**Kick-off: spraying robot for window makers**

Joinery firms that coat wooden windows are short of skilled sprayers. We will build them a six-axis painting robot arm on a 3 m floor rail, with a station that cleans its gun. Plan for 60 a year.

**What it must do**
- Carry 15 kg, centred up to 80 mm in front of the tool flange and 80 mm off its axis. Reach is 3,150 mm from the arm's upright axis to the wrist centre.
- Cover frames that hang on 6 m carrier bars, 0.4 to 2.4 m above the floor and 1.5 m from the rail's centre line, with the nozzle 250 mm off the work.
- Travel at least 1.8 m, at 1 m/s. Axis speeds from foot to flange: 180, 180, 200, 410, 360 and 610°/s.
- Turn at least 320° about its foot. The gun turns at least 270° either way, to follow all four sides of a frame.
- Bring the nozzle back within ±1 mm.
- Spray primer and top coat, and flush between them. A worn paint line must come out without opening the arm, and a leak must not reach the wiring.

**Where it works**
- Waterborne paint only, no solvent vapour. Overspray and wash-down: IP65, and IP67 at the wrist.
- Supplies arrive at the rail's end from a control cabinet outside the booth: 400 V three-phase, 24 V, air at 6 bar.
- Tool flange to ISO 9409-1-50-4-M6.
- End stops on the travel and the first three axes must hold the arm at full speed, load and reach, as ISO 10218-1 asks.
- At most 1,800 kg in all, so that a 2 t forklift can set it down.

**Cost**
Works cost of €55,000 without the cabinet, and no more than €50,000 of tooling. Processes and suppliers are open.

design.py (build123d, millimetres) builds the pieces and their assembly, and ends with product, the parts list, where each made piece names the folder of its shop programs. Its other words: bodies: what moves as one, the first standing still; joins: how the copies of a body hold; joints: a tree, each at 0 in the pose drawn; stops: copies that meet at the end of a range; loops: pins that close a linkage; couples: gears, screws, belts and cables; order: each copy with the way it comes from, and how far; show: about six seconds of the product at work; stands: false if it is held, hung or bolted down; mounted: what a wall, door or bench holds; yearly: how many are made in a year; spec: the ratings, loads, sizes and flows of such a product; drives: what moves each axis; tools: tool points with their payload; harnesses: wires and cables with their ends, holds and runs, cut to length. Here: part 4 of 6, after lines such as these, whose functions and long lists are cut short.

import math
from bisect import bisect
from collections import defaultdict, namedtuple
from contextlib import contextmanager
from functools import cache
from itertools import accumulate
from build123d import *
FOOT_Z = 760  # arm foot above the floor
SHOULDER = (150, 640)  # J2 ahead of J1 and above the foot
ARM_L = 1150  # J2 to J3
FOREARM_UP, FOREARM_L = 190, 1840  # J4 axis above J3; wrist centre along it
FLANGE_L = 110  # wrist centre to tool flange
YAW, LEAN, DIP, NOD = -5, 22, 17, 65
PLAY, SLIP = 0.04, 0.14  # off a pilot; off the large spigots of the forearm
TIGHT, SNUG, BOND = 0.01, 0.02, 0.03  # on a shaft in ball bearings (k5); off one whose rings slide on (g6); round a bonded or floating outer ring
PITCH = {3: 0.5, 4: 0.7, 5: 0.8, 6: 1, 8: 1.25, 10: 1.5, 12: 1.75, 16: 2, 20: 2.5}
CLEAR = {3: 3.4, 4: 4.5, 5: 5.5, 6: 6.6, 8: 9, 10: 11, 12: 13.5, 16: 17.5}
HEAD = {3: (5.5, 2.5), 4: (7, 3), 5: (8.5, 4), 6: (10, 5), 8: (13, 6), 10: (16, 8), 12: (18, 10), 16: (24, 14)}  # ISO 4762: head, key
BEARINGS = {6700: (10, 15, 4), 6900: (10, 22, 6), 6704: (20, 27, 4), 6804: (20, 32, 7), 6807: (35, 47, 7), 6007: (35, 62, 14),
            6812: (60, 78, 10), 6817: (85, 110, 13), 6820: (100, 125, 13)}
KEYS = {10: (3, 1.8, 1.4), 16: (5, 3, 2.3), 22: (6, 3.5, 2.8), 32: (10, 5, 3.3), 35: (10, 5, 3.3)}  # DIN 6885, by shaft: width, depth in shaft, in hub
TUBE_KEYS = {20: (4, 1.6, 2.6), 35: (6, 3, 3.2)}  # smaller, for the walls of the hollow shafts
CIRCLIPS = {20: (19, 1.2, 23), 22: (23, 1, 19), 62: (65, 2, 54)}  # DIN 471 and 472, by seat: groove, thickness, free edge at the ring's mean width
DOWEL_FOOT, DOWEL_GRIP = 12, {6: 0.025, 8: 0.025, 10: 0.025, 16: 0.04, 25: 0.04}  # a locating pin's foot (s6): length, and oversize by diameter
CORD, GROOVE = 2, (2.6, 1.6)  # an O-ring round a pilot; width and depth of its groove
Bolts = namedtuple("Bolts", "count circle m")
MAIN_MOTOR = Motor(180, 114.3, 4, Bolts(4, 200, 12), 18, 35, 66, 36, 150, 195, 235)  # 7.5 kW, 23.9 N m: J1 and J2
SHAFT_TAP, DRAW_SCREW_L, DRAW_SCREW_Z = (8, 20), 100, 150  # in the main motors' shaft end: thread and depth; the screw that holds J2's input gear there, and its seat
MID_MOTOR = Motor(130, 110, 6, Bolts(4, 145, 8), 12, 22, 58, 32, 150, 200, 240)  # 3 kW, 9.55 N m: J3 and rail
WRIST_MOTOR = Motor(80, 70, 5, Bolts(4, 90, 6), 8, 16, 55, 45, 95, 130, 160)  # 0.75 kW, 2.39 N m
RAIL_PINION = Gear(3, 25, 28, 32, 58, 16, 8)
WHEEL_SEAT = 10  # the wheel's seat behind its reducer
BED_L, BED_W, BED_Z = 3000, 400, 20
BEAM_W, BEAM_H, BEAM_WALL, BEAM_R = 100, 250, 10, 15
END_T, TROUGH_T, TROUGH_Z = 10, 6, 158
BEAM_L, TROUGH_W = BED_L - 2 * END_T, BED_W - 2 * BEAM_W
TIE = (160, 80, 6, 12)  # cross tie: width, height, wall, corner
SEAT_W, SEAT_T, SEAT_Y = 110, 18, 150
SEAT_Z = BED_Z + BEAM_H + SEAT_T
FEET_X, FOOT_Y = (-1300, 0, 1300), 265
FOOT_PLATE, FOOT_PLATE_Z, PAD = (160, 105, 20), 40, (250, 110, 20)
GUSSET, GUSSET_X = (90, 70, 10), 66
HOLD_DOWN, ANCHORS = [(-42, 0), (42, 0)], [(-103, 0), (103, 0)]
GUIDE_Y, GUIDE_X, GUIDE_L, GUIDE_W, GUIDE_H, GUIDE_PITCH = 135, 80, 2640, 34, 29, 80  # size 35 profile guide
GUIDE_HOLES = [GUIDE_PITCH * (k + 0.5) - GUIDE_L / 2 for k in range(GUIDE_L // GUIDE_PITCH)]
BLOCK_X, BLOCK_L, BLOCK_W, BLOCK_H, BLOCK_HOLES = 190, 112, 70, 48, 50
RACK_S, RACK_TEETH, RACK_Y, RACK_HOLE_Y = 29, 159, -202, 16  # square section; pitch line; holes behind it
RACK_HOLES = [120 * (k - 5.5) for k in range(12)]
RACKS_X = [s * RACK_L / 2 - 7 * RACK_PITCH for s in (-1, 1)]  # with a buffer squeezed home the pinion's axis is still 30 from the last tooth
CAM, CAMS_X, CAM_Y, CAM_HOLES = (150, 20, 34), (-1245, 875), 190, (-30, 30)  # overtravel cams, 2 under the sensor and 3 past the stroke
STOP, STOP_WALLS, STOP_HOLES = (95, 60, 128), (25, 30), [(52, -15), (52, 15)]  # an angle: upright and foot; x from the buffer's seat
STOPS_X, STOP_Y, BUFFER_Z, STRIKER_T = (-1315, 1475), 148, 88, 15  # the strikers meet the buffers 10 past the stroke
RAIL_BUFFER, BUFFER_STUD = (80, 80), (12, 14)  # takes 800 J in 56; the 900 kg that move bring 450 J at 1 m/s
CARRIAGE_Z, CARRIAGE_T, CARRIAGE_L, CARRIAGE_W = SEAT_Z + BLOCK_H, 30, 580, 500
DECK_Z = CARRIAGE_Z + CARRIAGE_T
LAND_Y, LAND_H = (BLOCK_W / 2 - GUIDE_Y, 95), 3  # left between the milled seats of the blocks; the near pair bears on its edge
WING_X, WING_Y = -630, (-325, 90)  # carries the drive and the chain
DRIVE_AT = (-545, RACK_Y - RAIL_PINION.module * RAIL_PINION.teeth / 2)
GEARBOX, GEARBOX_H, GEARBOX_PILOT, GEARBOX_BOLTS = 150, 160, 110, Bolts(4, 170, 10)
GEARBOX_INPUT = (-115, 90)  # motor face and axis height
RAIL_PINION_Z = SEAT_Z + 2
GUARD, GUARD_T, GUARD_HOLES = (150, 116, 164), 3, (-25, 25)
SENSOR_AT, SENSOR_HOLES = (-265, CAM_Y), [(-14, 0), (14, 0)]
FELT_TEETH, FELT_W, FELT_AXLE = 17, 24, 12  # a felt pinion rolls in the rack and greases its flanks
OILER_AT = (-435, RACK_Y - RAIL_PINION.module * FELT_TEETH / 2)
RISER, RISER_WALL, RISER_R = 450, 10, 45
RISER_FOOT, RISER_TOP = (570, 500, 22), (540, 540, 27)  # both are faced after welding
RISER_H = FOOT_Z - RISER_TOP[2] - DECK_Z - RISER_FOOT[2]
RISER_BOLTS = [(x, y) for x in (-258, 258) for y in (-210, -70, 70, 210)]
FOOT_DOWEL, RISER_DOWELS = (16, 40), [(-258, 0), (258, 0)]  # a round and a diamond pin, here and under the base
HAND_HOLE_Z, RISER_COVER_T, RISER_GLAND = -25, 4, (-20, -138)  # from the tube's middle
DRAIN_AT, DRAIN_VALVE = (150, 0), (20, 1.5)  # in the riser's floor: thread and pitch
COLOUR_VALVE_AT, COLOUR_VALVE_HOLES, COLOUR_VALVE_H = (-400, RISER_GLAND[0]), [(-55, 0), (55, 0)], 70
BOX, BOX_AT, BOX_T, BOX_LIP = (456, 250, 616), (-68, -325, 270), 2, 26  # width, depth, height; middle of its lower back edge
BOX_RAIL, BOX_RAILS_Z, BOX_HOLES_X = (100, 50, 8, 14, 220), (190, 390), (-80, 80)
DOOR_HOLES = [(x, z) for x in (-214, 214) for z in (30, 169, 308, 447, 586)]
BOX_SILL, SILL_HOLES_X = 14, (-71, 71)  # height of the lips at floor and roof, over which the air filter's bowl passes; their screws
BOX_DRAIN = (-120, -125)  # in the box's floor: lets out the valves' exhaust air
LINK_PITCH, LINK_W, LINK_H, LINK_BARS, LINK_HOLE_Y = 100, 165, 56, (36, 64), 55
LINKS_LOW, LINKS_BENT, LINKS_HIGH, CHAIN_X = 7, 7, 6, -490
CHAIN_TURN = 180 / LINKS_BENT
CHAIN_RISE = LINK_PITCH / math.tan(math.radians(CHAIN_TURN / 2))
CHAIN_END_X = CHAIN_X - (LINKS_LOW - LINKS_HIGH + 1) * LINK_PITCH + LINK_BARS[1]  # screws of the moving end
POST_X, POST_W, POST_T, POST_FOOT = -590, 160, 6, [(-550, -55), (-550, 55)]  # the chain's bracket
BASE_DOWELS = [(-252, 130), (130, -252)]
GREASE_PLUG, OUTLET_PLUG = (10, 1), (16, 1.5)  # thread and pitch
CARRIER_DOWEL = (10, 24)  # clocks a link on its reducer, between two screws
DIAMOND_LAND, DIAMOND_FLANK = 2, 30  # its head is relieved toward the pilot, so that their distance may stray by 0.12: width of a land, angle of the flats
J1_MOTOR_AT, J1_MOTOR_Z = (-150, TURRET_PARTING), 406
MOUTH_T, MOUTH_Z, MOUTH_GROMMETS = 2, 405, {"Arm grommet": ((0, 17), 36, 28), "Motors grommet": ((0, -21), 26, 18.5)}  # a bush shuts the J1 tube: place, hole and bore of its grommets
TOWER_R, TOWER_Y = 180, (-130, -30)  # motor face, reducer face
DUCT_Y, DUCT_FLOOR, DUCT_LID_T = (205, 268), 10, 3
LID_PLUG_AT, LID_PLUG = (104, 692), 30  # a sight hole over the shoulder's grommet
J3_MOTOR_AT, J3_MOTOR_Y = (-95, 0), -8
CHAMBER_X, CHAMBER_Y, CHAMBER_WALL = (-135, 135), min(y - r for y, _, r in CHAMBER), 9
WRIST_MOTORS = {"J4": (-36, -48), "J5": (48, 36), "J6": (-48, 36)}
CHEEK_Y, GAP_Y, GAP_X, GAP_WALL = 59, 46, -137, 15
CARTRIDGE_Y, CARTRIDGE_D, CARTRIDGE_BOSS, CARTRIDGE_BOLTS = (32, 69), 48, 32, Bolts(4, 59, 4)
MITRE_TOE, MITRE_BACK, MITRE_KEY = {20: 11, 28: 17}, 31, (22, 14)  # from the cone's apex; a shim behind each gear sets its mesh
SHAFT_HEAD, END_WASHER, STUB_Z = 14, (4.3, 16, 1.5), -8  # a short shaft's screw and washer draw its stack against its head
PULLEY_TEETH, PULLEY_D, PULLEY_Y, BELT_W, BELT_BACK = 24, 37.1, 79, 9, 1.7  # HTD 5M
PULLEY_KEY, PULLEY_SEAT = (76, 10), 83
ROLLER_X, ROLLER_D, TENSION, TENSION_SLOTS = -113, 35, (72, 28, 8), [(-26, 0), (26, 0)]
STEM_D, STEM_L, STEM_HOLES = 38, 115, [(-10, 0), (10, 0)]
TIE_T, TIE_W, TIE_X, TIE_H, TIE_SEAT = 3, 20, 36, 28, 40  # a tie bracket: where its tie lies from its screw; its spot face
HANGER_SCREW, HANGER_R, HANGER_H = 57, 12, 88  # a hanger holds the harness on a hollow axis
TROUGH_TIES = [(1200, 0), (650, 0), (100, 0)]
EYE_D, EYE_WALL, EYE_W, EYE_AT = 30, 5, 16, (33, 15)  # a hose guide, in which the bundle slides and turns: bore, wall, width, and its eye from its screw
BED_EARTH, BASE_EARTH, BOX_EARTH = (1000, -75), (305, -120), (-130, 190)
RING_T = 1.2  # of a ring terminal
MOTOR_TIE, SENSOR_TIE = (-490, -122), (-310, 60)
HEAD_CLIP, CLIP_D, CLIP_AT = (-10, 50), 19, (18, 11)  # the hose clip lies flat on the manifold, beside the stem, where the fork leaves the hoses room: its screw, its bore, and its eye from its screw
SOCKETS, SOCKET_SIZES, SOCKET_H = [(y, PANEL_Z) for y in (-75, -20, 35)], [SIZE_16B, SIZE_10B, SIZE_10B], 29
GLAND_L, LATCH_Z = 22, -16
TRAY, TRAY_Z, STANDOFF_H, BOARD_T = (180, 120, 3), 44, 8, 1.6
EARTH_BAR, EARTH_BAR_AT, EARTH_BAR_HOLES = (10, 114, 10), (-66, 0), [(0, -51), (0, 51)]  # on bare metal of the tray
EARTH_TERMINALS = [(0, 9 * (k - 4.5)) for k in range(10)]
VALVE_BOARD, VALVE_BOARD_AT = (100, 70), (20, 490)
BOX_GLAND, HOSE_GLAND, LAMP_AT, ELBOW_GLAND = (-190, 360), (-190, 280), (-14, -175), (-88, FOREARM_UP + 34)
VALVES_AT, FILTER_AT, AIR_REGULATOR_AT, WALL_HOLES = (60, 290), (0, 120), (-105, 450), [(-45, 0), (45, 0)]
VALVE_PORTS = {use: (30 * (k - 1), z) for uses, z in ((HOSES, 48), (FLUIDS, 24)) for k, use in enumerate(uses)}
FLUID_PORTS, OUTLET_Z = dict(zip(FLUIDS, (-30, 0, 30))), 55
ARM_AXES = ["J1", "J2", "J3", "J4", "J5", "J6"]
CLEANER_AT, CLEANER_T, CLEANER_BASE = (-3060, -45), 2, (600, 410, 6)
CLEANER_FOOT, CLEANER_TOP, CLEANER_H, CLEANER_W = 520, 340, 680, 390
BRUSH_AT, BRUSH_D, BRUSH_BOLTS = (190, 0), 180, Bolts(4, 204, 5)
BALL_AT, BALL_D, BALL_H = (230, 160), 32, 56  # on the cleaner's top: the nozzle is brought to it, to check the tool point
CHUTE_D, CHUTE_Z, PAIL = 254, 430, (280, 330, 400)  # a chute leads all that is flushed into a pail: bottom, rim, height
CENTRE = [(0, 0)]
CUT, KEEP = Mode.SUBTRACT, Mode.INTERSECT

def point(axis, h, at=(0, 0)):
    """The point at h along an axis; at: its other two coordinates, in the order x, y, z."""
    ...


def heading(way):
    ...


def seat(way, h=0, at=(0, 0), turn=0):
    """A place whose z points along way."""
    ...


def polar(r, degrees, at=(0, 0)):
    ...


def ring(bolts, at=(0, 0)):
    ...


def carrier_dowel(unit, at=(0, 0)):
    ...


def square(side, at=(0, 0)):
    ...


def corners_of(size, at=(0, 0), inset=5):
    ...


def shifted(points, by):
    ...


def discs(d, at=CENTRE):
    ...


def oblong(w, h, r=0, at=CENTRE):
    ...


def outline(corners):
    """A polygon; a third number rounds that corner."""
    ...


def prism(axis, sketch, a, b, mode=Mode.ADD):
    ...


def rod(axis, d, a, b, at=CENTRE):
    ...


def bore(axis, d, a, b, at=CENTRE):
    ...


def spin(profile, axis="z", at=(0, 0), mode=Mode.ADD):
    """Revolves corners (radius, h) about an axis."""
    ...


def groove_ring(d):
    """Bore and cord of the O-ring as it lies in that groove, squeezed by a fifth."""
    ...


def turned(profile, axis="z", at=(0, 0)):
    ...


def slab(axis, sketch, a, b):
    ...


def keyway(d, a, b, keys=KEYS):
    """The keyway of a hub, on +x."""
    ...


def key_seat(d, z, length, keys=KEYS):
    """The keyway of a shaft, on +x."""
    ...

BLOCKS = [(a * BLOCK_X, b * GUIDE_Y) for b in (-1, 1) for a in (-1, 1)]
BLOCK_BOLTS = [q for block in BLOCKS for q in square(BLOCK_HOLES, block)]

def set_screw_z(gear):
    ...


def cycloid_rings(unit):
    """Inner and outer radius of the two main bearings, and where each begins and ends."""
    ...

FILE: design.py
def make_wave_generator(tail_z, shoulder, end, key_z, key_l):
    with BuildPart() as p:
        spin([(0, 24), (22.7, 24), (22.7, 33.9), (7, 33.9), (7, tail_z + 0.1), (9, tail_z + 0.1), (9, shoulder), (5, shoulder), (5, end), (0, end)])
        key_seat(10, key_z, key_l)
        bore("z", 4, end - 10, end)
    return p.part


# ================================================================ Bought: bevels, belts, bearings, seals, screws
def make_mitre_gear(teeth, bore_d, hub):
    """Module 1.5; the cone's apex lies at the origin."""
    m, slant = 1.5, math.sqrt(0.5)
    pitch = m * teeth / 2
    tip, root = (pitch + m * slant, pitch - m * slant), (pitch - 1.25 * m * slant, pitch + 1.25 * m * slant)
    toe = MITRE_TOE[teeth] / root[1]
    flank = [(-1.25, 1.0), (0, 0.73), (1, 0.28)]  # height above the pitch cone and half thickness, in modules
    corners = [polar((pitch + h * m * slant) / (pitch - h * m * slant), 360 * k / teeth + math.degrees(side * w * m / (pitch + h * m * slant)))
               for k in range(teeth) for side in (-1, 1) for h, w in flank[::-side]]
    with BuildPart() as p:
        spin([(bore_d / 2, root[1] * toe), ((root[0] - 0.4) * toe, root[1] * toe), ((tip[0] + 0.1) * toe, (tip[1] - 0.1) * toe), (tip[0] + 0.1, tip[1] - 0.1), (hub / 2, 2 * pitch - hub / 2),
              (hub / 2, MITRE_BACK), (bore_d / 2, MITRE_BACK)])
        if bore_d < SHAFT_HEAD:
            prism("z", discs(SHAFT_HEAD + 2) - discs(bore_d), MITRE_TOE[20], MITRE_BACK)
        keyway(bore_d, 0, MITRE_BACK, KEYS | TUBE_KEYS)
        add(Solid.make_loft([Wire.make_polygon([(x * z, y * z, z) for x, y in corners]) for z in (5, 40)], ruled=True), mode=KEEP)
    return p.part


def make_belt_pulley(flanged):
    """Of each pair one has flanges; the belt slides onto the other from the side."""
    start, end = CARTRIDGE_Y[1], PULLEY_Y + 6
    with BuildPart() as p:
        rod("z", PULLEY_D, PULLEY_Y - 6, end)
        bore("z", 3.1, start, end, ring(Bolts(PULLEY_TEETH, PULLEY_D - 1.2, 0)))
        rod("z", 16, start, PULLEY_Y)
        for z in (PULLEY_Y - 6, end - 1) * flanged:
            rod("z", 42, z, z + 1)
        bore("z", 10, start, end)
        bore("z", END_WASHER[1] + 2, PULLEY_SEAT, end)
        keyway(10, start, end)
    return p.part


def make_belt(span, roller_y):
    """The roller bends its +y run inward; its teeth are drawn on the straight one."""
    r, far, roller = PULLEY_D / 2, (-span, 0), (ROLLER_X, roller_y)
    apart = r + BELT_BACK + ROLLER_D / 2
    a, b = (math.degrees(math.atan2(roller_y, ROLLER_X - x) + s * math.acos(apart / math.dist((x, 0), roller))) for x, s in ((0, -1), (-span, 1)))
    with BuildPart() as p:
        with BuildSketch():
            for radius, mode in ((r + BELT_BACK, Mode.ADD), (r, CUT)):
                with BuildLine():
                    arcs = [CenterArc((0, 0), radius, -90, a + 90), CenterArc(roller, apart - radius, a + 180, b - a), CenterArc(far, radius, b, 270 - b)]
                    for before, after in zip(arcs, arcs[1:] + arcs[:1]):
                        Line(before @ 1, after @ 0)
                make_face(mode=mode)
        extrude(amount=BELT_W / 2, both=True)
        rod("z", 3, -BELT_W / 2, BELT_W / 2, [(-x, 0.5 - r) for x in range(15, span - 14, 5)])
    return p.part


def make_tension_roller():
    """A smooth idler on a sealed ball bearing, with an M6 stud."""
    low = PULLEY_Y - 5 - CHEEK_Y - TENSION[2]
    with BuildPart() as p:
        spin([(0, -7), (3, -7), (3, 0), (6, 0), (6, low), (ROLLER_D / 2, low), (ROLLER_D / 2, low + 10), (0, low + 10)])  # its ring turns with the belt
        prism("z", hexagon(5), low + 6, low + 10, CUT)
    return p.part


def make_sleeve(inner, outer, width):
    return turned([(inner / 2, 0), (outer / 2, 0), (outer / 2, width), (inner / 2, width)])


def make_inner_ring(number):
    inner, outer, width = BEARINGS[number]
    return make_sleeve(inner, inner + 0.32 * (outer - inner), width)


def make_outer_ring(number):
    inner, outer, width = BEARINGS[number]
    race, rim = inner / 2 + 0.16 * (outer - inner) + 0.03, outer / 2 - 0.16 * (outer - inner)
    return turned([(race, 0.3), (rim, 0.3), (rim, 0), (outer / 2, 0), (outer / 2, width), (rim, width), (rim, width - 0.3), (race, width - 0.3)])


def make_lip_seal(inner, outer, width):
    r, rim = inner / 2, outer / 2
    return turned([(r + 1, 0), (rim, 0), (rim, width), (rim - 1, width), (rim - 1, 1.5), (r + 2, 1.5), (r + 1.5, width - 1), (r, width - 2)])


def make_o_ring(inner, cord):
    with BuildPart() as p:
        Torus((inner + cord) / 2, cord / 2)
    return p.part


def make_key(d, length, keys=KEYS):
    width, in_shaft, in_hub = keys[d]
    return slab("x", oblong(width, length, width / 2), d / 2 - in_shaft, d / 2 + in_hub - 0.2)


def make_circlip(d, size=None):
    groove, t, free = size or CIRCLIPS[d]
    with BuildPart() as p:
        add(make_sleeve(*sorted((groove, free)), t))
        prism("z", oblong(d, d / 8, at=[(-d / 2, 0)]), 0, t, CUT)
    return p.part


def hexagon(across):
    return outline([polar(across / math.sqrt(3), 60 * k) for k in range(6)])


def make_screw(standard, m, length):
    head, key = HEAD.get(m, (30, 0))
    shank = [(0, -length), (m / 2 - 0.4, -length), (m / 2, 0.4 - length)]
    profile, key, top = {"ISO4762": ([(m / 2, 0), (head / 2, 0), (head / 2, 0.9 * m), (head / 2 - 0.1 * m, m)], key, m),
                         "ISO7380": ([(m / 2, 0), (0.9 * m, 0), (0.9 * m, 0.15 * m), (0.7 * m, 0.4 * m), (0.42 * m, 0.55 * m)], 0.62 * m, 0.55 * m),
                         "ISO4026": ([(m / 2, 0)], m / 2, 0),
                         "ISO4017": ([(m / 2, 0)], 0, 0)}[standard]
    with BuildPart() as p:
        spin([*shank, *profile, (0, top)])
        if key:
            prism("z", hexagon(key), top - 0.45 * m, top, CUT)
        else:
            prism("z", hexagon(head), 0, 0.625 * m)
    return p.part


def make_jack_nut():
    with BuildPart() as p:
        prism("z", hexagon(30), 0, 18)
        bore("z", 20, 0, 18)
    return p.part


def make_clinch_nut(m=5, shank=6.4, d=8.7, h=2):
    return turned([(m / 2, -0.9), (shank / 2, -0.9), (shank / 2, 0), (d / 2, 0), (d / 2, h), (m / 2, h)])


def make_dowel_pin(d, length):
    return turned([(0, 0), (0.4 * d, 0), (d / 2, 1), (d / 2, length - 1), (0.4 * d, length), (0, length)])


def make_locating_pin(d, length, play=TIGHT):
    """Its foot is driven into a reamed hole; the piece that it locates slides over the rest."""
    foot, r = (d + DOWEL_GRIP[d]) / 2, (d - play) / 2
    return turned([(0, 0), (0.4 * d, 0), (foot, 1), (foot, DOWEL_FOOT), (r, DOWEL_FOOT), (r, length - 2), (0.4 * d, length), (0, length)])


def make_diamond_pin(d, length):
    """Its head bears on two lands, at +y and -y, and gives way along x."""
    land = DIAMOND_LAND / 2
    tip = math.sqrt(((d - PLAY) / 2) ** 2 - land ** 2)
    waist = land + tip * math.tan(math.radians(DIAMOND_FLANK))
    with BuildPart() as p:
        add(make_locating_pin(d, length, PLAY))
        for side in (-1, 1):
            prism("z", outline([(side * x, y) for x, y in ((waist, 0), (land, -tip), (d, -tip), (d, tip), (land, tip))]), DOWEL_FOOT, length, CUT)
    return p.part


# ================================================================ Bought: sockets, glands, fittings and valves (the wall's face at z = 0)
def make_panel_socket(size):
    with BuildPart() as p:
        prism("z", oblong(size.length + 20, 43, 4), 0, 4)
        prism("z", oblong(size.length, 43, 5), 4, SOCKET_H)
        prism("z", oblong(size.length - 11, 34, 3), -14, 0)
        prism("z", oblong(size.length - 8, 35, 3), SOCKET_H - 12, SOCKET_H, CUT)
        rod("y", 5, -25, 25, [(0, SOCKET_H + LATCH_Z)])
        bore("z", CLEAR[4], 0, 4, corners_of((size.length + 10, 32), inset=0))
    return p.part


def hood_gland(size):
    """Where the cable leaves a hood."""
    return -size.length / 2 - GLAND_L, 0, size.gland_z


def make_cable_hood(size):
    """Latched on a panel socket; its cable leaves downward."""
    end, *axis = hood_gland(size)
    with BuildPart() as p:
        prism("z", oblong(size.length, 43, 5), 0, size.hood_h)
        fillet(p.edges().group_by(Axis.Z)[-1], 4)
        prism("y", oblong(18, 36, 6, [(0, -4)]), -24, 24)  # latches
        prism("z", oblong(size.length, 43.4), -30, 0, CUT)
        bore("y", 5.2, -24, 24, [(0, LATCH_Z)])
        prism("z", oblong(size.length - 8.4, 34.6, 3), -11, 0)
        spin([(0, -30), (size.gland / 2, -30), (size.gland / 2, end, 4), (0, end)], "x", axis)
    return p.part


def make_earth_bar():
    with BuildPart() as p:
        prism("z", oblong(*EARTH_BAR[:2]), 0, EARTH_BAR[2])
        bore("z", CLEAR[4], 0, EARTH_BAR[2], EARTH_BAR_HOLES)
        bore("z", 4.5, 2, EARTH_BAR[2], EARTH_TERMINALS)  # their clamping screws are left out
    return p.part


def make_hose_clip():
    with BuildPart() as p:
        rod("x", CLIP_D + 3, -6, 6, [CLIP_AT])
        prism("z", oblong(12, CLIP_AT[0] + 6, at=[(0, CLIP_AT[0] / 2 - 3)]), 0, 3)
        bore("x", CLIP_D, -6, 6, [CLIP_AT])
        bore("z", CLEAR[6], 0, 3)
    return p.part


def make_hose_guide():
    """Both mouths are rounded, as the hoses run over them."""
    inner, outer, end = EYE_D / 2, EYE_D / 2 + EYE_WALL, EYE_W / 2
    with BuildPart() as p:
        spin([(inner, -end, 4), (outer, -end, 0.5), (outer, end, 0.5), (inner, end, 4)], "x", EYE_AT)
        prism("z", oblong(12, EYE_AT[0] + 6, at=[(0, EYE_AT[0] / 2 - 3)]), 0, 3)
        bore("x", EYE_D, -end, end, [EYE_AT])
        bore("z", CLEAR[5], 0, 3)
    return p.part


def make_gland(m, bundle):
    with BuildPart() as p:
        spin([(0, -9), (m / 2, -9), (m / 2, 8), (m / 2 + 2, 8), (m / 2 + 2, 26, 5), (0, 26)])
        prism("z", hexagon(m + 5), 0, 5)
        bore("z", m - 6, -9, 10)
        bore("z", bundle, 10, 26)
    return p.part


def make_drain_valve():
    m = DRAIN_VALVE[0]
    with BuildPart() as p:
        rod("z", m, -10, 0)
        prism("z", hexagon(m + 4), 0, 12)
        bore("z", m - 6, -10, 12)  # its umbrella is left out
    return p.part


def make_lock_nut(m):
    with BuildPart() as p:
        prism("z", hexagon(m + 5), 0, 4)
        bore("z", m, 0, 4)
    return p.part


def make_hose_fitting(m, thread_l, hose_d):
    r = hose_d / 2 + 2.5
    with BuildPart() as p:
        spin([(0, -thread_l), (m / 2, -thread_l), (m / 2, 0), (r, 1), (r, 16), (0, 16)])
        prism("z", hexagon(m + 4), 0, 8)
        bore("z", hose_d - 2, -thread_l, 16)
    return p.part


def make_grommet(hole):
    r, wall = hole / 2, DUCT_FLOOR + 1
    return turned([(r - 3, -3, 2.5), (r + 2, -3), (r + 2, 0), (r, 0), (r, wall), (r + 2, wall), (r + 2, wall + 3), (r - 3, wall + 3, 2.5)])


def make_sealing_grommet(hole, bundle):
    r, lip = hole / 2, bundle / 2
    return turned([(lip, -0.5), (lip, 0.5 - MOUTH_T), (r - 1, -MOUTH_T - 2), (r + 2.5, -MOUTH_T - 2), (r + 2.5, -MOUTH_T), (r, -MOUTH_T), (r, 0), (r + 2.5, 0), (r + 2.5, 2), (r - 1, 2)])


def make_mouth_bush(tube, hole):
    """Rounds the mouth of a cable tube."""
    fit = tube / 2 - 3.45
    return turned([(hole / 2, -12), (fit, -12), (fit, 0), (tube / 2 - 0.2, 0), (tube / 2 - 0.2, 2), (hole / 2, 2, 3.5)])


def make_lid_plug():
    r = LID_PLUG / 2
    return turned([(0, -2), (r, -2), (r + 1, 0), (r, 0), (r, DUCT_LID_T), (r + 3, DUCT_LID_T), (r + 2, DUCT_LID_T + 2), (0, DUCT_LID_T + 2)])


def make_signal_lamp():
    return turned([(0, -20), (12.5, -20), (12.5, 0), (20, 0), (20, 14), (18, 16), (18, 60, 12), (0, 60)])


def make_valve_block():
    """Five solenoid valves on a sub-base: atomising air, trigger air, and the pilot air of the colour valve."""
    with BuildPart() as p:
        prism("z", oblong(110, 100, 4), 0, 8)
        prism("z", oblong(70, 100, 2), 8, 60)
        prism("z", oblong(56, 16, 3, [(0, 19 * (k - 2)) for k in range(5)]), 60, 100)
        bore("z", CLEAR[5], 0, 8, WALL_HOLES)
        bore("x", 6, -35, -15, VALVE_PORTS.values())
        bore("x", 6, 15, 35, [(-30, 40)])
    return p.part


def make_colour_valve():
    """Each fluid comes in from above and its pilot air from the side; the outlet is at +x."""
    places = [(x, OUTLET_Z) for x in FLUID_PORTS.values()]
    with BuildPart() as p:
        prism("z", oblong(126, 30, 4), 0, 8)
        prism("z", oblong(90, 30, 2), 8, COLOUR_VALVE_H)
        rod("y", 26, -50, 0, places)
        bore("z", CLEAR[5], 0, 8, COLOUR_VALVE_HOLES)
        bore("y", 4, -50, -40, places)
        bore("z", 5, OUTLET_Z, COLOUR_VALVE_H, [(x, 0) for x, _ in places])  # the needles that close these ways are left out
        bore("x", 6, -34, 45, [(0, OUTLET_Z)])
    return p.part


def make_filter_regulator():
    with BuildPart() as p:
        prism("z", oblong(110, 30, 4), 0, 8)
        prism("z", oblong(50, 44, 4), 8, 64)
        spin([(0, -100), (20, -100, 12), (20, 22), (15, 22), (15, 56, 3), (0, 56)], "y", (0, 40))
        rod("z", 40, 64, 84)
        bore("z", CLEAR[5], 0, 8, WALL_HOLES)
        bore("x", 6, -25, 25, [(0, 40)])
    return p.part


def make_air_regulator():
    """Sets the atomising air as the recipe asks; air comes in at +x."""
    with BuildPart() as p:
        prism("z", oblong(110, 30, 4), 0, 8)
        prism("y", oblong(50, 56, 4, [(0, 36)]), -20, 75)
        bore("z", CLEAR[5], 0, 8, WALL_HOLES)
        bore("x", 6, -25, 25, [(0, 40)])
    return p.part


def make_ring_brush():
    with BuildPart() as p:
        spin([(4, 4), (BRUSH_D / 2, 4), (BRUSH_D / 2, 0), (BRUSH_D / 2 + 22, 0), (BRUSH_D / 2 + 22, 12), (BRUSH_D / 2, 12), (BRUSH_D / 2, 8), (4, 8)])
        bore("z", BRUSH_BOLTS.m, 0, 12, ring(BRUSH_BOLTS))
    return p.part


def make_wash_jet():
    """A solenoid valve outside the wall, and a lance whose nozzle sprays along +y, at the air cap that the arm works in the brush."""
    tip = -CLEANER_W / 2
    with BuildPart() as p:
        spin([(0, tip - 8), (5, tip - 8), (5, -12), (7, -12), (7, 0), (15, 0), (15, 45), (0, 45)])
        prism("x", oblong(28, 28, 3, [(0, 24)]), 0, 55)
        bore("z", 6, tip - 3, 45)
        bore("y", 1.5, 0, 6, [(0, tip)])
    return p.part


def make_waste_pail():
    (foot, rim, high), wall = PAIL, 2
    return turned([(0, 0), (foot / 2, 0), (rim / 2 - 6, high - 12), (rim / 2, high - 12), (rim / 2, high), (rim / 2 - 6 - wall, high), (foot / 2 - wall, wall), (0, wall)])  # its bail is left out


def make_setting_ball():
    with BuildPart() as p:
        rod("z", 14, 0, BALL_H - BALL_D / 2)
        with Locations((0, 0, BALL_H - BALL_D / 2)):
            Sphere(BALL_D / 2)
        bore("z", 6, 0, 12)
    return p.part


def make_thumb_screw():
    return turned([(0, -6), (2.5, -6), (2.5, 0), (5, 0), (5, 7.5), (10, 7.5), (10, 11.5, 1), (0, 11.5)])


# ================================================================ Frames of the links
FLOOR = Location()
DECK = Pos(0, 0, DECK_Z)
BASE = Pos(0, 0, FOOT_Z) * Rot(0, 0, 180)
TURRET = BASE * Rot(0, 0, YAW)
ARM = TURRET * Pos(SHOULDER[0], 0, SHOULDER[1]) * Rot(0, -90 - LEAN, 0)
ELBOW = ARM * Pos(ARM_L, 0, 0) * Rot(0, 90 + LEAN + DIP, 0)
FOREARM = ELBOW * Pos(0, 0, FOREARM_UP)
SHAFTS = FOREARM * seat("+x")
FORK = FOREARM * Pos(FOREARM_L, 0, 0)
TILT = FORK * Rot(0, NOD, 0)
TOOL = TILT * seat("+x", FLANGE_L)
HEAD_FRAME = TOOL * Pos(0, 0, STEM_L)
BOX_FRAME = Pos(*BOX_AT)
CLEANER = Pos(*CLEANER_AT)
MOTOR_FRAME = {"Rail": DECK * Pos(*DRIVE_AT) * seat("+x", GEARBOX_INPUT[0], (0, GEARBOX_INPUT[1]), -90),
               "J1": TURRET * seat("-z", J1_MOTOR_Z, J1_MOTOR_AT, 90),
               "J2": TURRET * seat("+y", TOWER_Y[0], SHOULDER, 180),
               "J3": ELBOW * seat("+y", J3_MOTOR_Y, J3_MOTOR_AT, -90),
               **{axis: FOREARM * seat("+x", CHAMBER_X[1], at, 0 if axis == "J4" else 180) for axis, at in WRIST_MOTORS.items()}}

# ================================================================ Every copy, with its place, its body and its step of the assembly
PLACES, BODIES, BOUGHT, JOINS, STEPS = defaultdict(list), defaultdict(list), {}, [], [[]]
SCREW_NAMES = {"ISO4762": "Cap screw", "ISO7380": "Button screw", "ISO4026": "Set screw", "ISO4017": "Hexagon bolt"}


def spot(frame, *p):
    return [round(v, 3) for v in (frame * Pos(*p)).position]


def toward(frame, way):
    return [round(v, 6) for v in (frame * Pos(heading(way))).position - frame.position]

def enter(piece, body_name, *places):
    names = [f"{piece}-{len(PLACES[piece]) + k + 1}" for k in range(len(places))]
    PLACES[piece] += places
    BODIES[body_name] += names
    return names


def step(names, frame, way, travel):
    STEPS[-1].append({"put": names, "from": toward(frame, way), "travel": travel})
    return names


def put(piece, body_name, places, way="+z", travel=60, joined=None, how="press"):
    """Copies that come in one step, from that way of their own frame."""
    places = places if isinstance(places, list) else [places]
    names = step(enter(piece, body_name, *places), places[0], way, travel)
    join(how, names, joined or [])
    return names


def then(frame, way, travel):
    """The last step's way goes on round a corner."""
    last = STEPS[-1][-1]
    if "path" not in last:
        first = last.pop("travel")
        last["path"] = [[first * v for v in last.pop("from")]]
    last["path"].append([travel * v for v in toward(frame, way)])


def join(how, these, those):
    JOINS.extend([a, b, how] for a in these for b in those)


@contextmanager
def group(name, frame, way, travel):
    """What is put within is built aside, and comes in as one."""
    STEPS.append([])
    yield
    steps = STEPS.pop()
    STEPS[-1].append({"group": name, "steps": steps})
    step(["@" + name], frame, way, travel)


def screws(m, length, body_name, frame, way, h, points, standard="ISO4762", wet=False):
    """Screws whose heads look that way and bear at h. All go in with medium thread locker, which also seals them; cap screws are grade 12.9, or A2-70 where they get wet."""
    piece = f"{SCREW_NAMES[standard]}{' A2' * wet} M{m}x{length}"
    BOUGHT[piece] = {"bought": f"{standard} M{m}x{length}{' A2' * wet}", **({"material": "stainless steel", "finish": "stainless steel"} if wet else {})}
    return put(piece, body_name, [frame * seat(way, h, at) for at in points], travel=length + 2 * m)


def buy(piece, sold_as, finish, material, grams, threads=()):
    BOUGHT[piece] = {"bought": sold_as, "finish": finish, "material": material, "grams": grams, **({"threads": list(threads)} if threads else {})}
    return piece


def threads(axis, m, mouth, end, points=CENTRE, male=False, pitch=None):
    return [{"male": male, "d": m, "pitch": pitch or PITCH[m], "from": list(point(axis, mouth, at)), "to": list(point(axis, end, at))} for at in points]


def bearing(number, place, way, shaft, housing, travel=60, fits=("press", "glue")):
    """shaft, housing: the body and the copy that hold each ring. fits: pressed, in retaining compound that a puller parts, or None for a ring that floats."""
    names = []
    for side, (body_name, holder), how in zip(("inner", "outer"), (shaft, housing), fits):
        piece, covers = f"Bearing {number} {side} ring", "2Z" if number in (6700, 6704) else "2RS"
        BOUGHT[piece] = {"bought": f"BEARING {number}"} if number in (6900, 6804) else {"bought": f"ball bearing {number} {covers}", "material": "steel", "finish": "steel"}
        names += enter(piece, body_name, place)
        join(how, names[-1:], [holder] * bool(how))
    return step(names, place, way, travel)


def circlip(d, body_name, place, holder, way="+z"):
    standard = 471 if CIRCLIPS[d][0] < d else 472
    BOUGHT[f"Circlip {d}"] = {"bought": f"circlip DIN {standard} {d}x{CIRCLIPS[d][1]}", "material": "spring steel", "finish": "blackened steel", "flexible": True}
    put(f"Circlip {d}", body_name, place, way, 20, holder, "snap")


def dowels(size, body_name, frame, way, h, points, holder, diamond=False, kind="Dowel"):
    """Pressed into their holder from that way, down to h. A diamond head stands across the line to the pilot or to the other dowel."""
    piece, head = "{} {}x{}".format(kind, *size), "diamond head e8" if diamond else "head g6"
    BOUGHT[piece] = {"bought": "hardened locating pin {}x{}, foot s6, {}".format(*size, head), "material": "steel", "finish": "steel"}
    put(piece, body_name, [frame * seat(way, h, at) for at in points], travel=size[1], joined=holder)


def foot_dowels(frame, points, holder):
    """A round pin places the foot, and a diamond pin clocks it."""
    (x0, y0), (x1, y1) = points
    h, turn = -FOOT_DOWEL[1] / 2, math.degrees(math.atan2(y1 - y0, x1 - x0))
    dowels(FOOT_DOWEL, "carriage", frame, "+z", h, points[:1], holder)
    dowels(FOOT_DOWEL, "carriage", frame * Pos(x1, y1) * Rot(0, 0, turn), "+z", h, CENTRE, holder, diamond=True, kind="Diamond dowel")


def lip_seal(size, body_name, place, way, holder, travel=60):
    piece = "Lip seal {}x{}x{}".format(*size)
    BOUGHT[piece] = {"bought": "radial shaft seal {}x{}x{} FKM".format(*size), "material": "rubber FKM", "finish": "black rubber"}
    put(piece, body_name, place, way, travel, holder)


def o_ring(inner, cord, body_name, place, travel=20):
    """place: on the face that the ring seals against; the ring lies behind it, squeezed by a fifth."""
    piece = f"O ring {inner:.0f}"
    BOUGHT[piece] = {"bought": f"O-ring {inner:.0f}x{cord} FKM", "material": "rubber FKM", "finish": "black rubber"}
    put(piece, body_name, place * Pos(0, 0, -0.4 * cord), travel=travel)


def pilot_ring(d, z, body_name, frame, way):
    """An O-ring in the groove round a pilot, drawn on from that way."""
    o_ring(*groove_ring(d), body_name, frame * seat(way, z) * Pos(0, 0, 0.4 * CORD), 60)


def key(d, size, body_name, frame, shaft, keys=KEYS, out="-z"):
    """size: its middle along the shaft, and its length."""
    width, (z, length) = keys[d][0], size
    BOUGHT[f"Key {width}x{length}"] = {"bought": f"parallel key DIN 6885 A {width}x{width}x{length}", "material": "steel", "finish": "steel"}
    put(f"Key {width}x{length}", body_name, frame * Pos(0, 0, z), "+x", 10, shaft)
    then(frame, out, 100)


TIES, STUDS = {}, {}


def tie_bracket(name, body_name, place, piece="Tie bracket"):
    TIES[name] = put(piece, body_name, place, travel=20)[0], place
    then(place, "-x", 20)
    then(place, "+z", 180)
    screws(6, 10, body_name, place, "+z", TIE_T, CENTRE if piece == "Tie bracket" else [(HANGER_SCREW, 0)], "ISO7380")


def hose_clip(body_name, place):
    put(buy("Hose clip", f"P-clip {CLIP_D} for M6", "white plastic", "PA6", 2), body_name, place)
    screws(6, 10, body_name, place, "+z", 3, CENTRE, "ISO7380")


def hose_guide(body_name, place):
    put(buy("Hose guide", f"hose guide eye {EYE_D} with rounded mouths, foot for M5", "white plastic", "PA6", 10), body_name, place)
    screws(5, 10, body_name, place, "+z", 3, CENTRE, "ISO7380")


def through_wall(piece, sold_as, finish, material, grams, m, length, body_name, place, wall=0, travel=40):
    """A fitting with a fine thread; in a thin wall it takes a lock nut."""
    put(buy(piece, sold_as, finish, material, grams, threads("z", m, 0, -length, male=True, pitch=1.5)), body_name, place, travel=travel)
    if wall:
        put(buy(f"Lock nut M{m}", f"lock nut M{m}x1.5", "nickel", "brass", m // 3, threads("z", m, 0, 4, pitch=1.5)), body_name, place * seat("-z", -wall), travel=travel)


def drain_valve(place, wall=0):
    through_wall("Drain valve", "drain and relief valve M20x1.5 with a silicone umbrella, opens at 3 mbar", "black plastic", "PA6", 12, DRAIN_VALVE[0], 10, "carriage", place, wall)


def earth_stud(name, body_name, place):
    """Its head clamps a ring terminal on bare metal."""
    BOUGHT["Earth stud"] = {"bought": "ISO4017 M6x10"}
    STUDS[name] = put("Earth stud", body_name, place * Pos(0, 0, RING_T), travel=20)[0], place


def grease_plugs(body_name, frame, way, h, points, piece="Grease plug", size=GREASE_PLUG):
    m, pitch = size
    buy(piece, f"taper plug DIN 906 M{m}x{pitch}", "zinc steel", "steel", m * m // 30, threads("z", m, 0, -8, male=True, pitch=pitch))
    put(piece, body_name, [frame * seat(way, h, at) for at in points], travel=30)


def buffer(piece, kind, size, finish, grams, body_name, place):
    m, stud = BUFFER_STUD
    sold_as = "{} urethane buffer {}x{} with M{} stud".format(kind, *size, m)
    put(buy(piece, sold_as, finish, "TPU", grams, threads("z", m, 0, -stud, male=True)), body_name, place, travel=stud + 2)


def board_on(piece, size, body_name, place, sheet):
    """A board on four stand-offs; place: on the far face of the sheet that they are pressed into."""
    BOUGHT["Standoff"] = {"bought": f"STANDOFF M3x{STANDOFF_H}"}
    put("Standoff", body_name, [place * Pos(*at) for at in corners_of(size)], "-z", 20, sheet)
    put(piece, body_name, place * Pos(0, 0, STANDOFF_H), travel=300)
    screws(3, 6, body_name, place, "+z", STANDOFF_H + BOARD_T, corners_of(size), "ISO7380")


MOTOR_DATA = {MAIN_MOTOR: ("Main", "AC servomotor 7.5 kW 400 V, 23.9 N m at 3000 rpm, 5000 rpm at most, with oil seal, 24 V brake and absolute encoder", (13500, 5500, 3400, 600)),
              MID_MOTOR: ("Medium", "AC servomotor 3 kW 400 V, 9.55 N m at 3000 rpm, 5000 rpm at most, with oil seal, 24 V brake and absolute encoder", (6000, 2600, 1900, 400)),
              WRIST_MOTOR: ("Wrist", "AC servomotor 750 W 400 V, 2.39 N m at 3000 rpm, 6000 rpm at most, with oil seal, 24 V brake and absolute encoder", (1500, 700, 650, 110))}
MOTORS = {}


@contextmanager
def motor_on(axis, motor, body_name, screw_l, travel, turn=0):
    """A motor, fitted with what is put within on its shaft, and screwed to its seat."""
    size, sold_as, grams = MOTOR_DATA[motor]
    frame = MOTOR_FRAME[axis]
    shaft = frame * Rot(0, 0, turn)
    if axis in ARM_AXES:  # these close a room of grease or oil
        o_ring(motor.pilot, CORD, body_name, frame * seat("-z"))
    with group(f"{axis} motor", frame, "-z", travel):
        parts = [buy(f"{size} motor {part}", sold_as, "steel" if part == "rotor" else WHITE, "aluminium" if part == "encoder" else "steel", g) for part, g in zip(("stator", "rotor", "brake", "encoder"), grams)]
        if motor is MAIN_MOTOR:
            BOUGHT[parts[1]]["threads"] = threads("z", SHAFT_TAP[0], motor.shaft_l, motor.shaft_l - SHAFT_TAP[1])
        MOTORS[axis] = step([enter(part, *((f"{axis} rotor", shaft) if "rotor" in part else (body_name, frame)))[0] for part in parts], frame, "-z", 10)
        yield shaft
    screws(motor.bolts.m, screw_l, body_name, frame, "-z", -motor.flange, ring(motor.bolts))


def gear_on(piece, gear, body_name, place, screw_l, way="-z"):
    """A gear slid onto a keyed shaft, with a set screw on the key."""
    put(piece, body_name, place, way, 100)
    screws(gear.screw, screw_l, body_name, place, "+x", gear.bore / 2 + gear.keys[gear.bore][2] - 0.2 + screw_l, [(0, set_screw_z(gear))], "ISO4026")


def mesh_turn(place, teeth, wheel_place, wheel_teeth):
    """How far the gear at place turns about its z until its teeth stand in the wheel's gaps."""
    bearing_of = lambda a, b: math.degrees(math.atan2(*tuple((a.inverse() * b).position)[1::-1]))
    same_way = Vector(toward(place, "+z")).dot(Vector(toward(wheel_place, "+z")))
    return (bearing_of(place, wheel_place) + (180 + same_way * bearing_of(wheel_place, place) * wheel_teeth) / teeth) % (360 / teeth)


def rack_turn(at, teeth):
    """The same for a pinion in the rack."""
    return (90 + math.degrees(at[0] / (RACK_Y - at[1]))) % (360 / teeth)


def geared_motor(axis, motor, body_name, pinion, wheel, reach, screw_l, set_l, travel):
    """reach: from the motor's flange to the far face of its pinion."""
    flipped = seat("-z", reach)
    turn = -mesh_turn(MOTOR_FRAME[axis] * flipped, pinion.teeth, PLACES[f"{axis} wheel"][0], wheel.teeth)
    with motor_on(axis, motor, body_name, screw_l, travel, turn) as shaft:
        gear_on(f"{axis} pinion", pinion, f"{axis} rotor", shaft * flipped, set_l)


@contextmanager
def centre_gear(axis, unit, sold_as, grams, place, wheel, screw_l):
    """A hollow reducer's centre gear comes loose. It takes its wheel, stands on the press's table for the bearing that is put within, and goes into the housing ahead of the reducer."""
    face, own = unit.length + WHEEL_SEAT, f"{axis} input"
    with group(f"{axis} centre gear", place, "-z", 120):
        put(buy(f"{axis} centre gear", sold_as, "steel", "steel", grams, threads("z", wheel.bolts.m, face, face - 8, ring(wheel.bolts))), own, place)
        put(f"{axis} wheel", own, place * Pos(0, 0, face))
        screws(wheel.bolts.m, screw_l, own, place, "+z", face + wheel.web, ring(wheel.bolts))
        yield


def cycloid(axis, unit, sold_as, grams, place, link_place, case_body, carrier_body, screw_l):
    """A cycloidal reducer with its seals, screwed into its housing. Its carrier is turned to link_place; the dowel is pressed in first, while the carrier's back is free for the anvil."""
    _, _, first, second = cycloid_rings(unit)
    part = lambda name, g, holes=(): buy(f"{axis} {name}", sold_as, WHITE if name == "reducer case" else "steel", "steel", g, holes)
    with group(f"{axis} reducer", place, "-z", 120):
        case = enter(part("reducer case", grams[0]), case_body, place)
        carrier = enter(part("reducer carrier", grams[1], threads("z", unit.output_bolts.m, 0, 2 * unit.output_bolts.m, ring(unit.output_bolts))), carrier_body, link_place)
        step(case + carrier + enter(part("main bearing", grams[2]), case_body, place * Pos(0, 0, first[0]), place * Pos(0, 0, second[0])), place, "-z", 10)
        dowels(CARRIER_DOWEL, carrier_body, link_place, "-z", CARRIER_DOWEL[1] / 2, carrier_dowel(unit), carrier, diamond=True)
        lip_seal((unit.output, unit.output + 20, 9), case_body, place * Pos(0, 0, 7), "-z", case)
        BOUGHT[f"{axis} O ring"] = {"bought": f"O-ring {unit.pilot - 6}x3 FKM", "material": "rubber FKM", "finish": "black rubber"}
        put(f"{axis} O ring", case_body, place * Pos(0, 0, unit.flange_to + 8), "+z", 100)
        o_ring(unit.bore + 16, 3, carrier_body, place * seat("-z"))
    screws(unit.case_bolts.m, screw_l, case_body, place, "-z", unit.flange_from, ring(unit.case_bolts))


def mitre_on(teeth, bore_d, body_name, place, way, shaft, size=MITRE_KEY):
    """A keyed mitre gear, and the shim behind it."""
    gear = buy(f"Mitre gear {teeth}T bore {bore_d}", f"hardened mitre gear, module 1.5, {teeth} teeth, bore {bore_d} with keyway", "blackened steel", "steel", 60 if teeth == 20 else 95)
    shim = buy(f"Shim {bore_d}", f"shim ring DIN 988 {bore_d}, picked from 0.8 to 1.2 thick", "steel", "steel", bore_d / 20), body_name, place * Pos(0, 0, MITRE_BACK), way, 80
    if way == "-z":
        put(*shim)
    key(bore_d, size, body_name, place, shaft, KEYS | TUBE_KEYS)
    put(gear, body_name, place, way, 80)
    if way == "+z":
        put(*shim)


def end_screw(body_name, place):
    """Draws a short shaft's stack tight."""
    put(buy("End washer", "shaft end washer {}x{}x{}".format(*END_WASHER), "steel", "steel", 2), body_name, place, travel=10)
    screws(4, 10, body_name, place, "+z", END_WASHER[2], CENTRE, "ISO7380")


def pulley_on(body_name, place, flanged):
    piece, kind = ("Belt pulley", "with") if flanged else ("Plain pulley", "without")
    put(buy(piece, f"toothed pulley HTD 5M, 24 teeth, 9 wide, {kind} flanges, bore 10 with keyway", "blackened steel", "steel", 85), body_name, place, travel=30)
    end_screw(body_name, place * Pos(0, 0, PULLEY_SEAT))


WHITE, BLACK = "#eeeeea paint", "#38363a paint"


def build_bed():
    with group("bed weldment", FLOOR, "+z", 100):
        beams = put("Bed beam", "bed", [Rot(0, 0, turn) * Pos(0, (BEAM_W - BED_W) / 2, BED_Z + BEAM_H / 2) for turn in (0, 180)])
        put("Cross tie", "bed", [Pos(x, 0, TROUGH_Z - TROUGH_T - TIE[1] / 2) for x in FEET_X], "+z", 300, beams, "weld")
        put("Trough floor", "bed", Pos(0, 0, TROUGH_Z - TROUGH_T), "+z", 200, beams, "weld")
        for turn in (0, 180):
            put("End plate", "bed", Rot(0, 0, turn) * seat("+x", BEAM_L / 2, (0, BED_Z), -90), joined=beams, how="weld")
        for piece, side, beam in zip(("Rack seat", "Guide seat"), (-1, 1), beams):
            put(piece, "bed", Pos(0, side * SEAT_Y, SEAT_Z - SEAT_T), joined=[beam], how="weld")
        feet = [[Rot(0, 0, turn) * Pos(x, FOOT_Y, 0) for x in FEET_X] for turn in (180, 0)]
        for row, beam in zip(feet, beams):
            plates = put("Foot plate", "bed", [foot * Pos(0, 0, FOOT_PLATE_Z) for foot in row], "+y", 60, [beam], "weld")
            gussets = put("Foot gusset", "bed", [foot * seat("+x", s * GUSSET_X - GUSSET[2] / 2, (BED_W / 2 - FOOT_Y, FOOT_PLATE_Z + FOOT_PLATE[2]), -90) for foot in row for s in (-1, 1)], "+x", 120, [beam], "weld")
            for k, plate in enumerate(plates):
                join("weld", gussets[2 * k:2 * k + 2], [plate])
    top, feet = FOOT_PLATE_Z + FOOT_PLATE[2], feet[0] + feet[1]
    on_feet = lambda points: [spot(foot, *p)[:2] for foot in feet for p in points]
    put("Floor pad", "bed", feet, "-z", 30)
    BOUGHT["Jack nut"] = {"bought": "ISO4032 M20"}
    put("Jack nut", "bed", [foot * Pos(0, 0, top) for foot in feet], travel=260)
    screws(20, 70, "bed", FLOOR, "+z", PAD[2] + 70, on_feet(CENTRE), "ISO4017")
    screws(12, 55, "bed", FLOOR, "+z", top, on_feet(HOLD_DOWN))
    guide = "linear guide, size 35, 2640 long, with two blocks"
    for side in (-1, 1):
        names = enter(buy("Guide rail", guide, "steel", "steel", 16100), "bed", Pos(GUIDE_X, side * GUIDE_Y, SEAT_Z))
        step(names, FLOOR, "+z", 60)
        screws(8, 30, "bed", FLOOR, "+z", SEAT_Z + GUIDE_H - 12, [(GUIDE_X + x, side * GUIDE_Y) for x in GUIDE_HOLES])
    put(buy("Guide block", guide, "steel", "steel", 1450, threads("z", 8, BLOCK_H, BLOCK_H - 13, square(BLOCK_HOLES))), "carriage", [Pos(x, y, SEAT_Z) for x, y in BLOCKS], "+x", 1800)
    put("Rack", "bed", [Pos(x, RACK_Y, SEAT_Z) for x in RACKS_X])
    screws(8, 45, "bed", FLOOR, "+z", SEAT_Z + RACK_S, [(middle + x, RACK_Y + RACK_HOLE_Y) for middle in RACKS_X for x in RACK_HOLES])
    put("Limit cam", "bed", [Pos(x, CAM_Y, SEAT_Z) for x in CAMS_X])
    screws(6, 30, "bed", FLOOR, "+z", SEAT_Z + CAM[2] - 12, [(x + h, CAM_Y) for x in CAMS_X for h in CAM_HOLES])
    for x, turn in zip(STOPS_X, (0, 180)):
        stop = Pos(x, STOP_Y, SEAT_Z) * Rot(0, 0, turn)
        put("Stop block", "bed", stop)
        screws(12, 45, "bed", stop, "+z", STOP_WALLS[1], STOP_HOLES)
        buffer("Rail buffer", "cellular", RAIL_BUFFER, "white rubber", 330, "bed", stop * seat("+x", 0, (0, BUFFER_Z)))
    earth_stud("bed", "bed", Pos(*BED_EARTH, TROUGH_Z))
    for k, at in enumerate(TROUGH_TIES):
        tie_bracket(f"trough {k + 1}", "bed", seat("+z", TROUGH_Z, at, 180))


def build_carriage():
    with group("carriage", FLOOR, "+z", 100):
        plate = put("Carriage", "carriage", Pos(0, 0, CARRIAGE_Z))
        for side, turn in ((-1, 180), (1, 0)):
            put("Striker", "carriage", Pos(side * CARRIAGE_L / 2, STOP_Y, SEAT_Z + BUFFER_Z) * Rot(0, 0, turn), "+x", 20, plate, "weld")
        drain_valve(seat("-z", CARRIAGE_Z - LAND_H, DRAIN_AT))
        sensor = seat("-z", CARRIAGE_Z, SENSOR_AT)
        put(buy("Limit sensor", "inductive proximity switch 40x26x12 with terminals, 24 V, range 4 mm, normally closed", "#d8a020 plastic", "PBT", 30), "carriage", sensor)
        screws(4, 12, "carriage", sensor, "+z", 6, SENSOR_HOLES)
        put(buy("Lubricator", "grease cartridge 60 cm3 with M16 stem", "white plastic", "PA6", 180, threads("z", 16, 0, -12, male=True)), "carriage", DECK * Pos(*OILER_AT), travel=30)
        felt, place, top = "felt lubricating pinion for a rack, module 3, 17 teeth, on its axle", Pos(*OILER_AT, RAIL_PINION_Z), CARRIAGE_Z - RAIL_PINION_Z
        step(enter(buy("Felt axle", felt, "steel", "steel", 110, threads("z", 16, top, top + 14, male=True)), "carriage", place)
             + enter(buy("Felt pinion", felt, "grey felt", "felt", 20), "Felt pinion", place * Rot(0, 0, rack_turn(OILER_AT, FELT_TEETH))), FLOOR, "-z", 40)
    screws(8, 30, "carriage", DECK, "+z", -10, BLOCK_BOLTS)
    gearbox, place = "right-angle planetary gearbox 10:1, size 140", DECK * Pos(*DRIVE_AT)
    turn = rack_turn(DRIVE_AT, RAIL_PINION.teeth)
    face, high = GEARBOX_INPUT
    with group("rail drive", FLOOR, "+z", 120):
        step(enter(buy("Rail gearbox", gearbox, WHITE, "aluminium", 9000, threads("x", 8, face, face + 20, ring(MID_MOTOR.bolts, (0, high)))), "carriage", place)
             + enter(buy("Rail gearbox output", gearbox, "steel", "steel", 3800), "Rail pinion", place * Rot(0, 0, turn))
             + enter(buy("Rail gearbox input", gearbox, "steel", "steel", 1000), "Rail rotor", MOTOR_FRAME["Rail"]), FLOOR, "+z", 10)
        gear_on("Rail pinion", RAIL_PINION, "Rail pinion", Pos(*DRIVE_AT, RAIL_PINION_Z) * Rot(0, 0, turn), 10)
    screws(10, 40, "carriage", place, "+z", 15, ring(GEARBOX_BOLTS))
    with motor_on("Rail", MID_MOTOR, "carriage", 30, 80):
        join("press", ["Rail gearbox input-1"], MOTORS["Rail"][1:2])  # keyed, in the gearbox's clamping hub
    guard = Pos(DRIVE_AT[0], WING_Y[0], DECK_Z - CARRIAGE_T / 2)
    with group("guard", guard, "-y", 130):
        sides = put("Pinion guard", "carriage", guard)
        put("Guard floor", "carriage", guard * Pos(0, 0, -GUARD[2]), "-z", 20, sides, "weld")
    screws(6, 12, "carriage", guard, "-y", -GUARD_T, [(x, 0) for x in GUARD_HOLES], "ISO7380")
    tie_bracket("drive", "carriage", seat("+z", DECK_Z, MOTOR_TIE, 180))
    tie_bracket("wing", "carriage", seat("+z", DECK_Z, SENSOR_TIE, -90))
    tie_bracket("base", "carriage", seat("+z", DECK_Z, turn=90), "Harness hanger")
    valve = DECK * Pos(*COLOUR_VALVE_AT)
    put(buy("Colour valve", "colour change block with three air-piloted needle valves, stainless steel and PTFE, 10 bar", "stainless steel", "stainless steel", 1700), "carriage", valve)
    screws(5, 16, "carriage", valve, "+z", 8, COLOUR_VALVE_HOLES, wet=True)
    foot_dowels(DECK, RISER_DOWELS, plate)
    with group("riser", FLOOR, "+z", 200):
        foot = put("Riser foot", "carriage", DECK)
        tube = put("Riser tube", "carriage", DECK * Pos(0, 0, RISER_FOOT[2] + RISER_H / 2), joined=foot, how="weld")
        put("Riser top", "carriage", Pos(0, 0, FOOT_Z - RISER_TOP[2]), joined=tube, how="weld")
        put("Box rail", "carriage", [BOX_FRAME * Pos(0, BOX_RAIL[0] / 2, z) for z in BOX_RAILS_Z], "-y", 60, tube, "weld")
    screws(16, 45, "carriage", DECK, "+z", RISER_FOOT[2], RISER_BOLTS)
    through_wall("Riser gland", "cable gland M20x1.5", "nickel", "brass", 40, 20, 9, "carriage", PLACES["Riser tube"][0] * seat("-x", -RISER / 2, RISER_GLAND))
    foot_dowels(BASE, BASE_DOWELS, ["Riser top-1"])
    for k, rail in enumerate(PLACES["Box rail"]):
        for turn in (0, 180):
            put(buy("Tube plug", "plug for tube 100x50", "black plastic", "LDPE", 20), "carriage", rail * Rot(0, 0, turn) * Pos(BOX_RAIL[4] / 2, 0, 0), "+x", 200, [f"Box rail-{k + 1}"])


def chain_links():
    """The place of each link, from the fixed end to the carriage."""
    links = [Pos(CHAIN_X, 0, TROUGH_Z + LINK_H / 2) * Rot(0, 180, 0)]
    for k in range(1, LINKS_LOW + LINKS_BENT + LINKS_HIGH - 1):
        links.append(links[-1] * Pos(LINK_PITCH, 0, 0) * Rot(0, chain_bend(k), 0))
    return links


def chain_bend(k, rolled=0):
    """The bend at pin k once the chain has rolled on by so many links."""
    return CHAIN_TURN * (LINKS_LOW <= k + rolled < LINKS_LOW + LINKS_BENT)


CHAIN = chain_links()
CHAIN_BODIES = ["bed", *(f"link {k + 1}" for k in range(1, len(CHAIN) - 1)), "carriage"]


def build_chain():
    put("Chain bracket", "carriage", DECK, travel=300)
    screws(8, 20, "carriage", DECK, "+z", POST_T, POST_FOOT)
    buy("Chain link", "energy chain link, pitch 100, 144 x 46 inside", "#2c2b2e plastic", "PA6", 190)
    for place, body_name in zip(CHAIN, CHAIN_BODIES):
        STEPS[-1].append({"put": enter("Chain link", body_name, place), "in_place": "opened"})
    for x, z, body_name in ((CHAIN_X - LINK_BARS[0], TROUGH_Z, "bed"), (CHAIN_END_X, TROUGH_Z + CHAIN_RISE, "carriage")):
        screws(6, 12, body_name, FLOOR, "+z", z + 5, [(x, s * LINK_HOLE_Y) for s in (-1, 1)], "ISO7380")


def build_box():
    with group("box", FLOOR, "-y", 100):
        shell = put("Box shell", "carriage", BOX_FRAME)
        BOUGHT.update({"Clinch nut": {"bought": "CLINCH M5"}, "Earth nut": {"bought": "CLINCH M6"}})
        put("Clinch nut", "carriage", [BOX_FRAME * seat("+y", BOX_T - BOX[1], at) for at in DOOR_HOLES], "+z", 10, shell)
        then(FLOOR, "+z", BOX[2])
        put("Clinch nut", "carriage", [BOX_FRAME * seat("+y", 0, q) for at in (VALVES_AT, FILTER_AT, AIR_REGULATOR_AT) for q in shifted(WALL_HOLES, at)], "+z", 10, shell)
        put("Earth nut", "carriage", BOX_FRAME * seat("+y", 0, BOX_EARTH), "+z", 10, shell)
        floor = put("Box floor", "carriage", BOX_FRAME, "-z", 20, shell, "weld")
        roof = put("Box roof", "carriage", BOX_FRAME * Pos(0, 0, BOX[2] - BOX_T), "+z", 20, shell, "weld")
        for name, sheet, z in (("lower lip", floor, BOX_T), ("upper lip", roof, BOX[2] - BOX_T - BOX_SILL)):
            with group(name, BOX_FRAME, "-y", 40):
                lip = put("Box lip", "carriage", BOX_FRAME * Pos(0, 0, z), joined=shell + sheet, how="weld")
                put("Clinch nut", "carriage", [BOX_FRAME * seat("+y", BOX_T - BOX[1], (x, z + BOX_SILL / 2)) for x in SILL_HOLES_X], "+z", 10, lip)
        drain_valve(BOX_FRAME * seat("-z", 0, BOX_DRAIN), BOX_T)
        then(FLOOR, "-y", 300)
        for piece, m, lines, at in (("Box gland", 25, "three cables", BOX_GLAND), ("Hose gland", 40, "seven hoses", HOSE_GLAND)):
            through_wall(piece, f"cable gland M{m}x1.5 with a seal for {lines}", "nickel", "brass", 3 * m, m, 9, "carriage", BOX_FRAME * seat("+y", 0, at), BOX_T)
            then(FLOOR, "+x", 60)
            then(FLOOR, "-y", 300)
        through_wall("Signal lamp", "LED signal lamp 24 V 1 W", "white plastic", "PC", 50, 25, 20, "carriage", BOX_FRAME * seat("+z", BOX[2], LAMP_AT), BOX_T)
        then(FLOOR, "-y", 120)
        earth_stud("box", "carriage", BOX_FRAME * seat("-y", -BOX_T, BOX_EARTH, 180))
        then(FLOOR, "-y", 300)
        board_on("Valve board", VALVE_BOARD, "carriage", BOX_FRAME * seat("-y", 0, VALVE_BOARD_AT), shell)
        for piece, sold_as, grams, at in (("Valve block", "block of five solenoid air valves, 24 V 3 W each, with a throttled outlet", 1200, VALVES_AT),
                                          ("Filter regulator", "air filter regulator 0 to 6 bar with gauge", 450, FILTER_AT),
                                          ("Air regulator", "electro-pneumatic regulator 0.05 to 5 bar, 1500 l/min, 24 V 3 W, set by 4 to 20 mA", 400, AIR_REGULATOR_AT)):
            place = BOX_FRAME * seat("-y", -BOX_T, at)
            put(buy(piece, sold_as, "aluminium", "aluminium", grams), "carriage", place, travel=300)
            screws(5, 12, "carriage", place, "+z", 8, WALL_HOLES)
    screws(8, 12, "carriage", BOX_FRAME, "-y", -BOX_T, [(x, z) for x in BOX_HOLES_X for z in BOX_RAILS_Z])
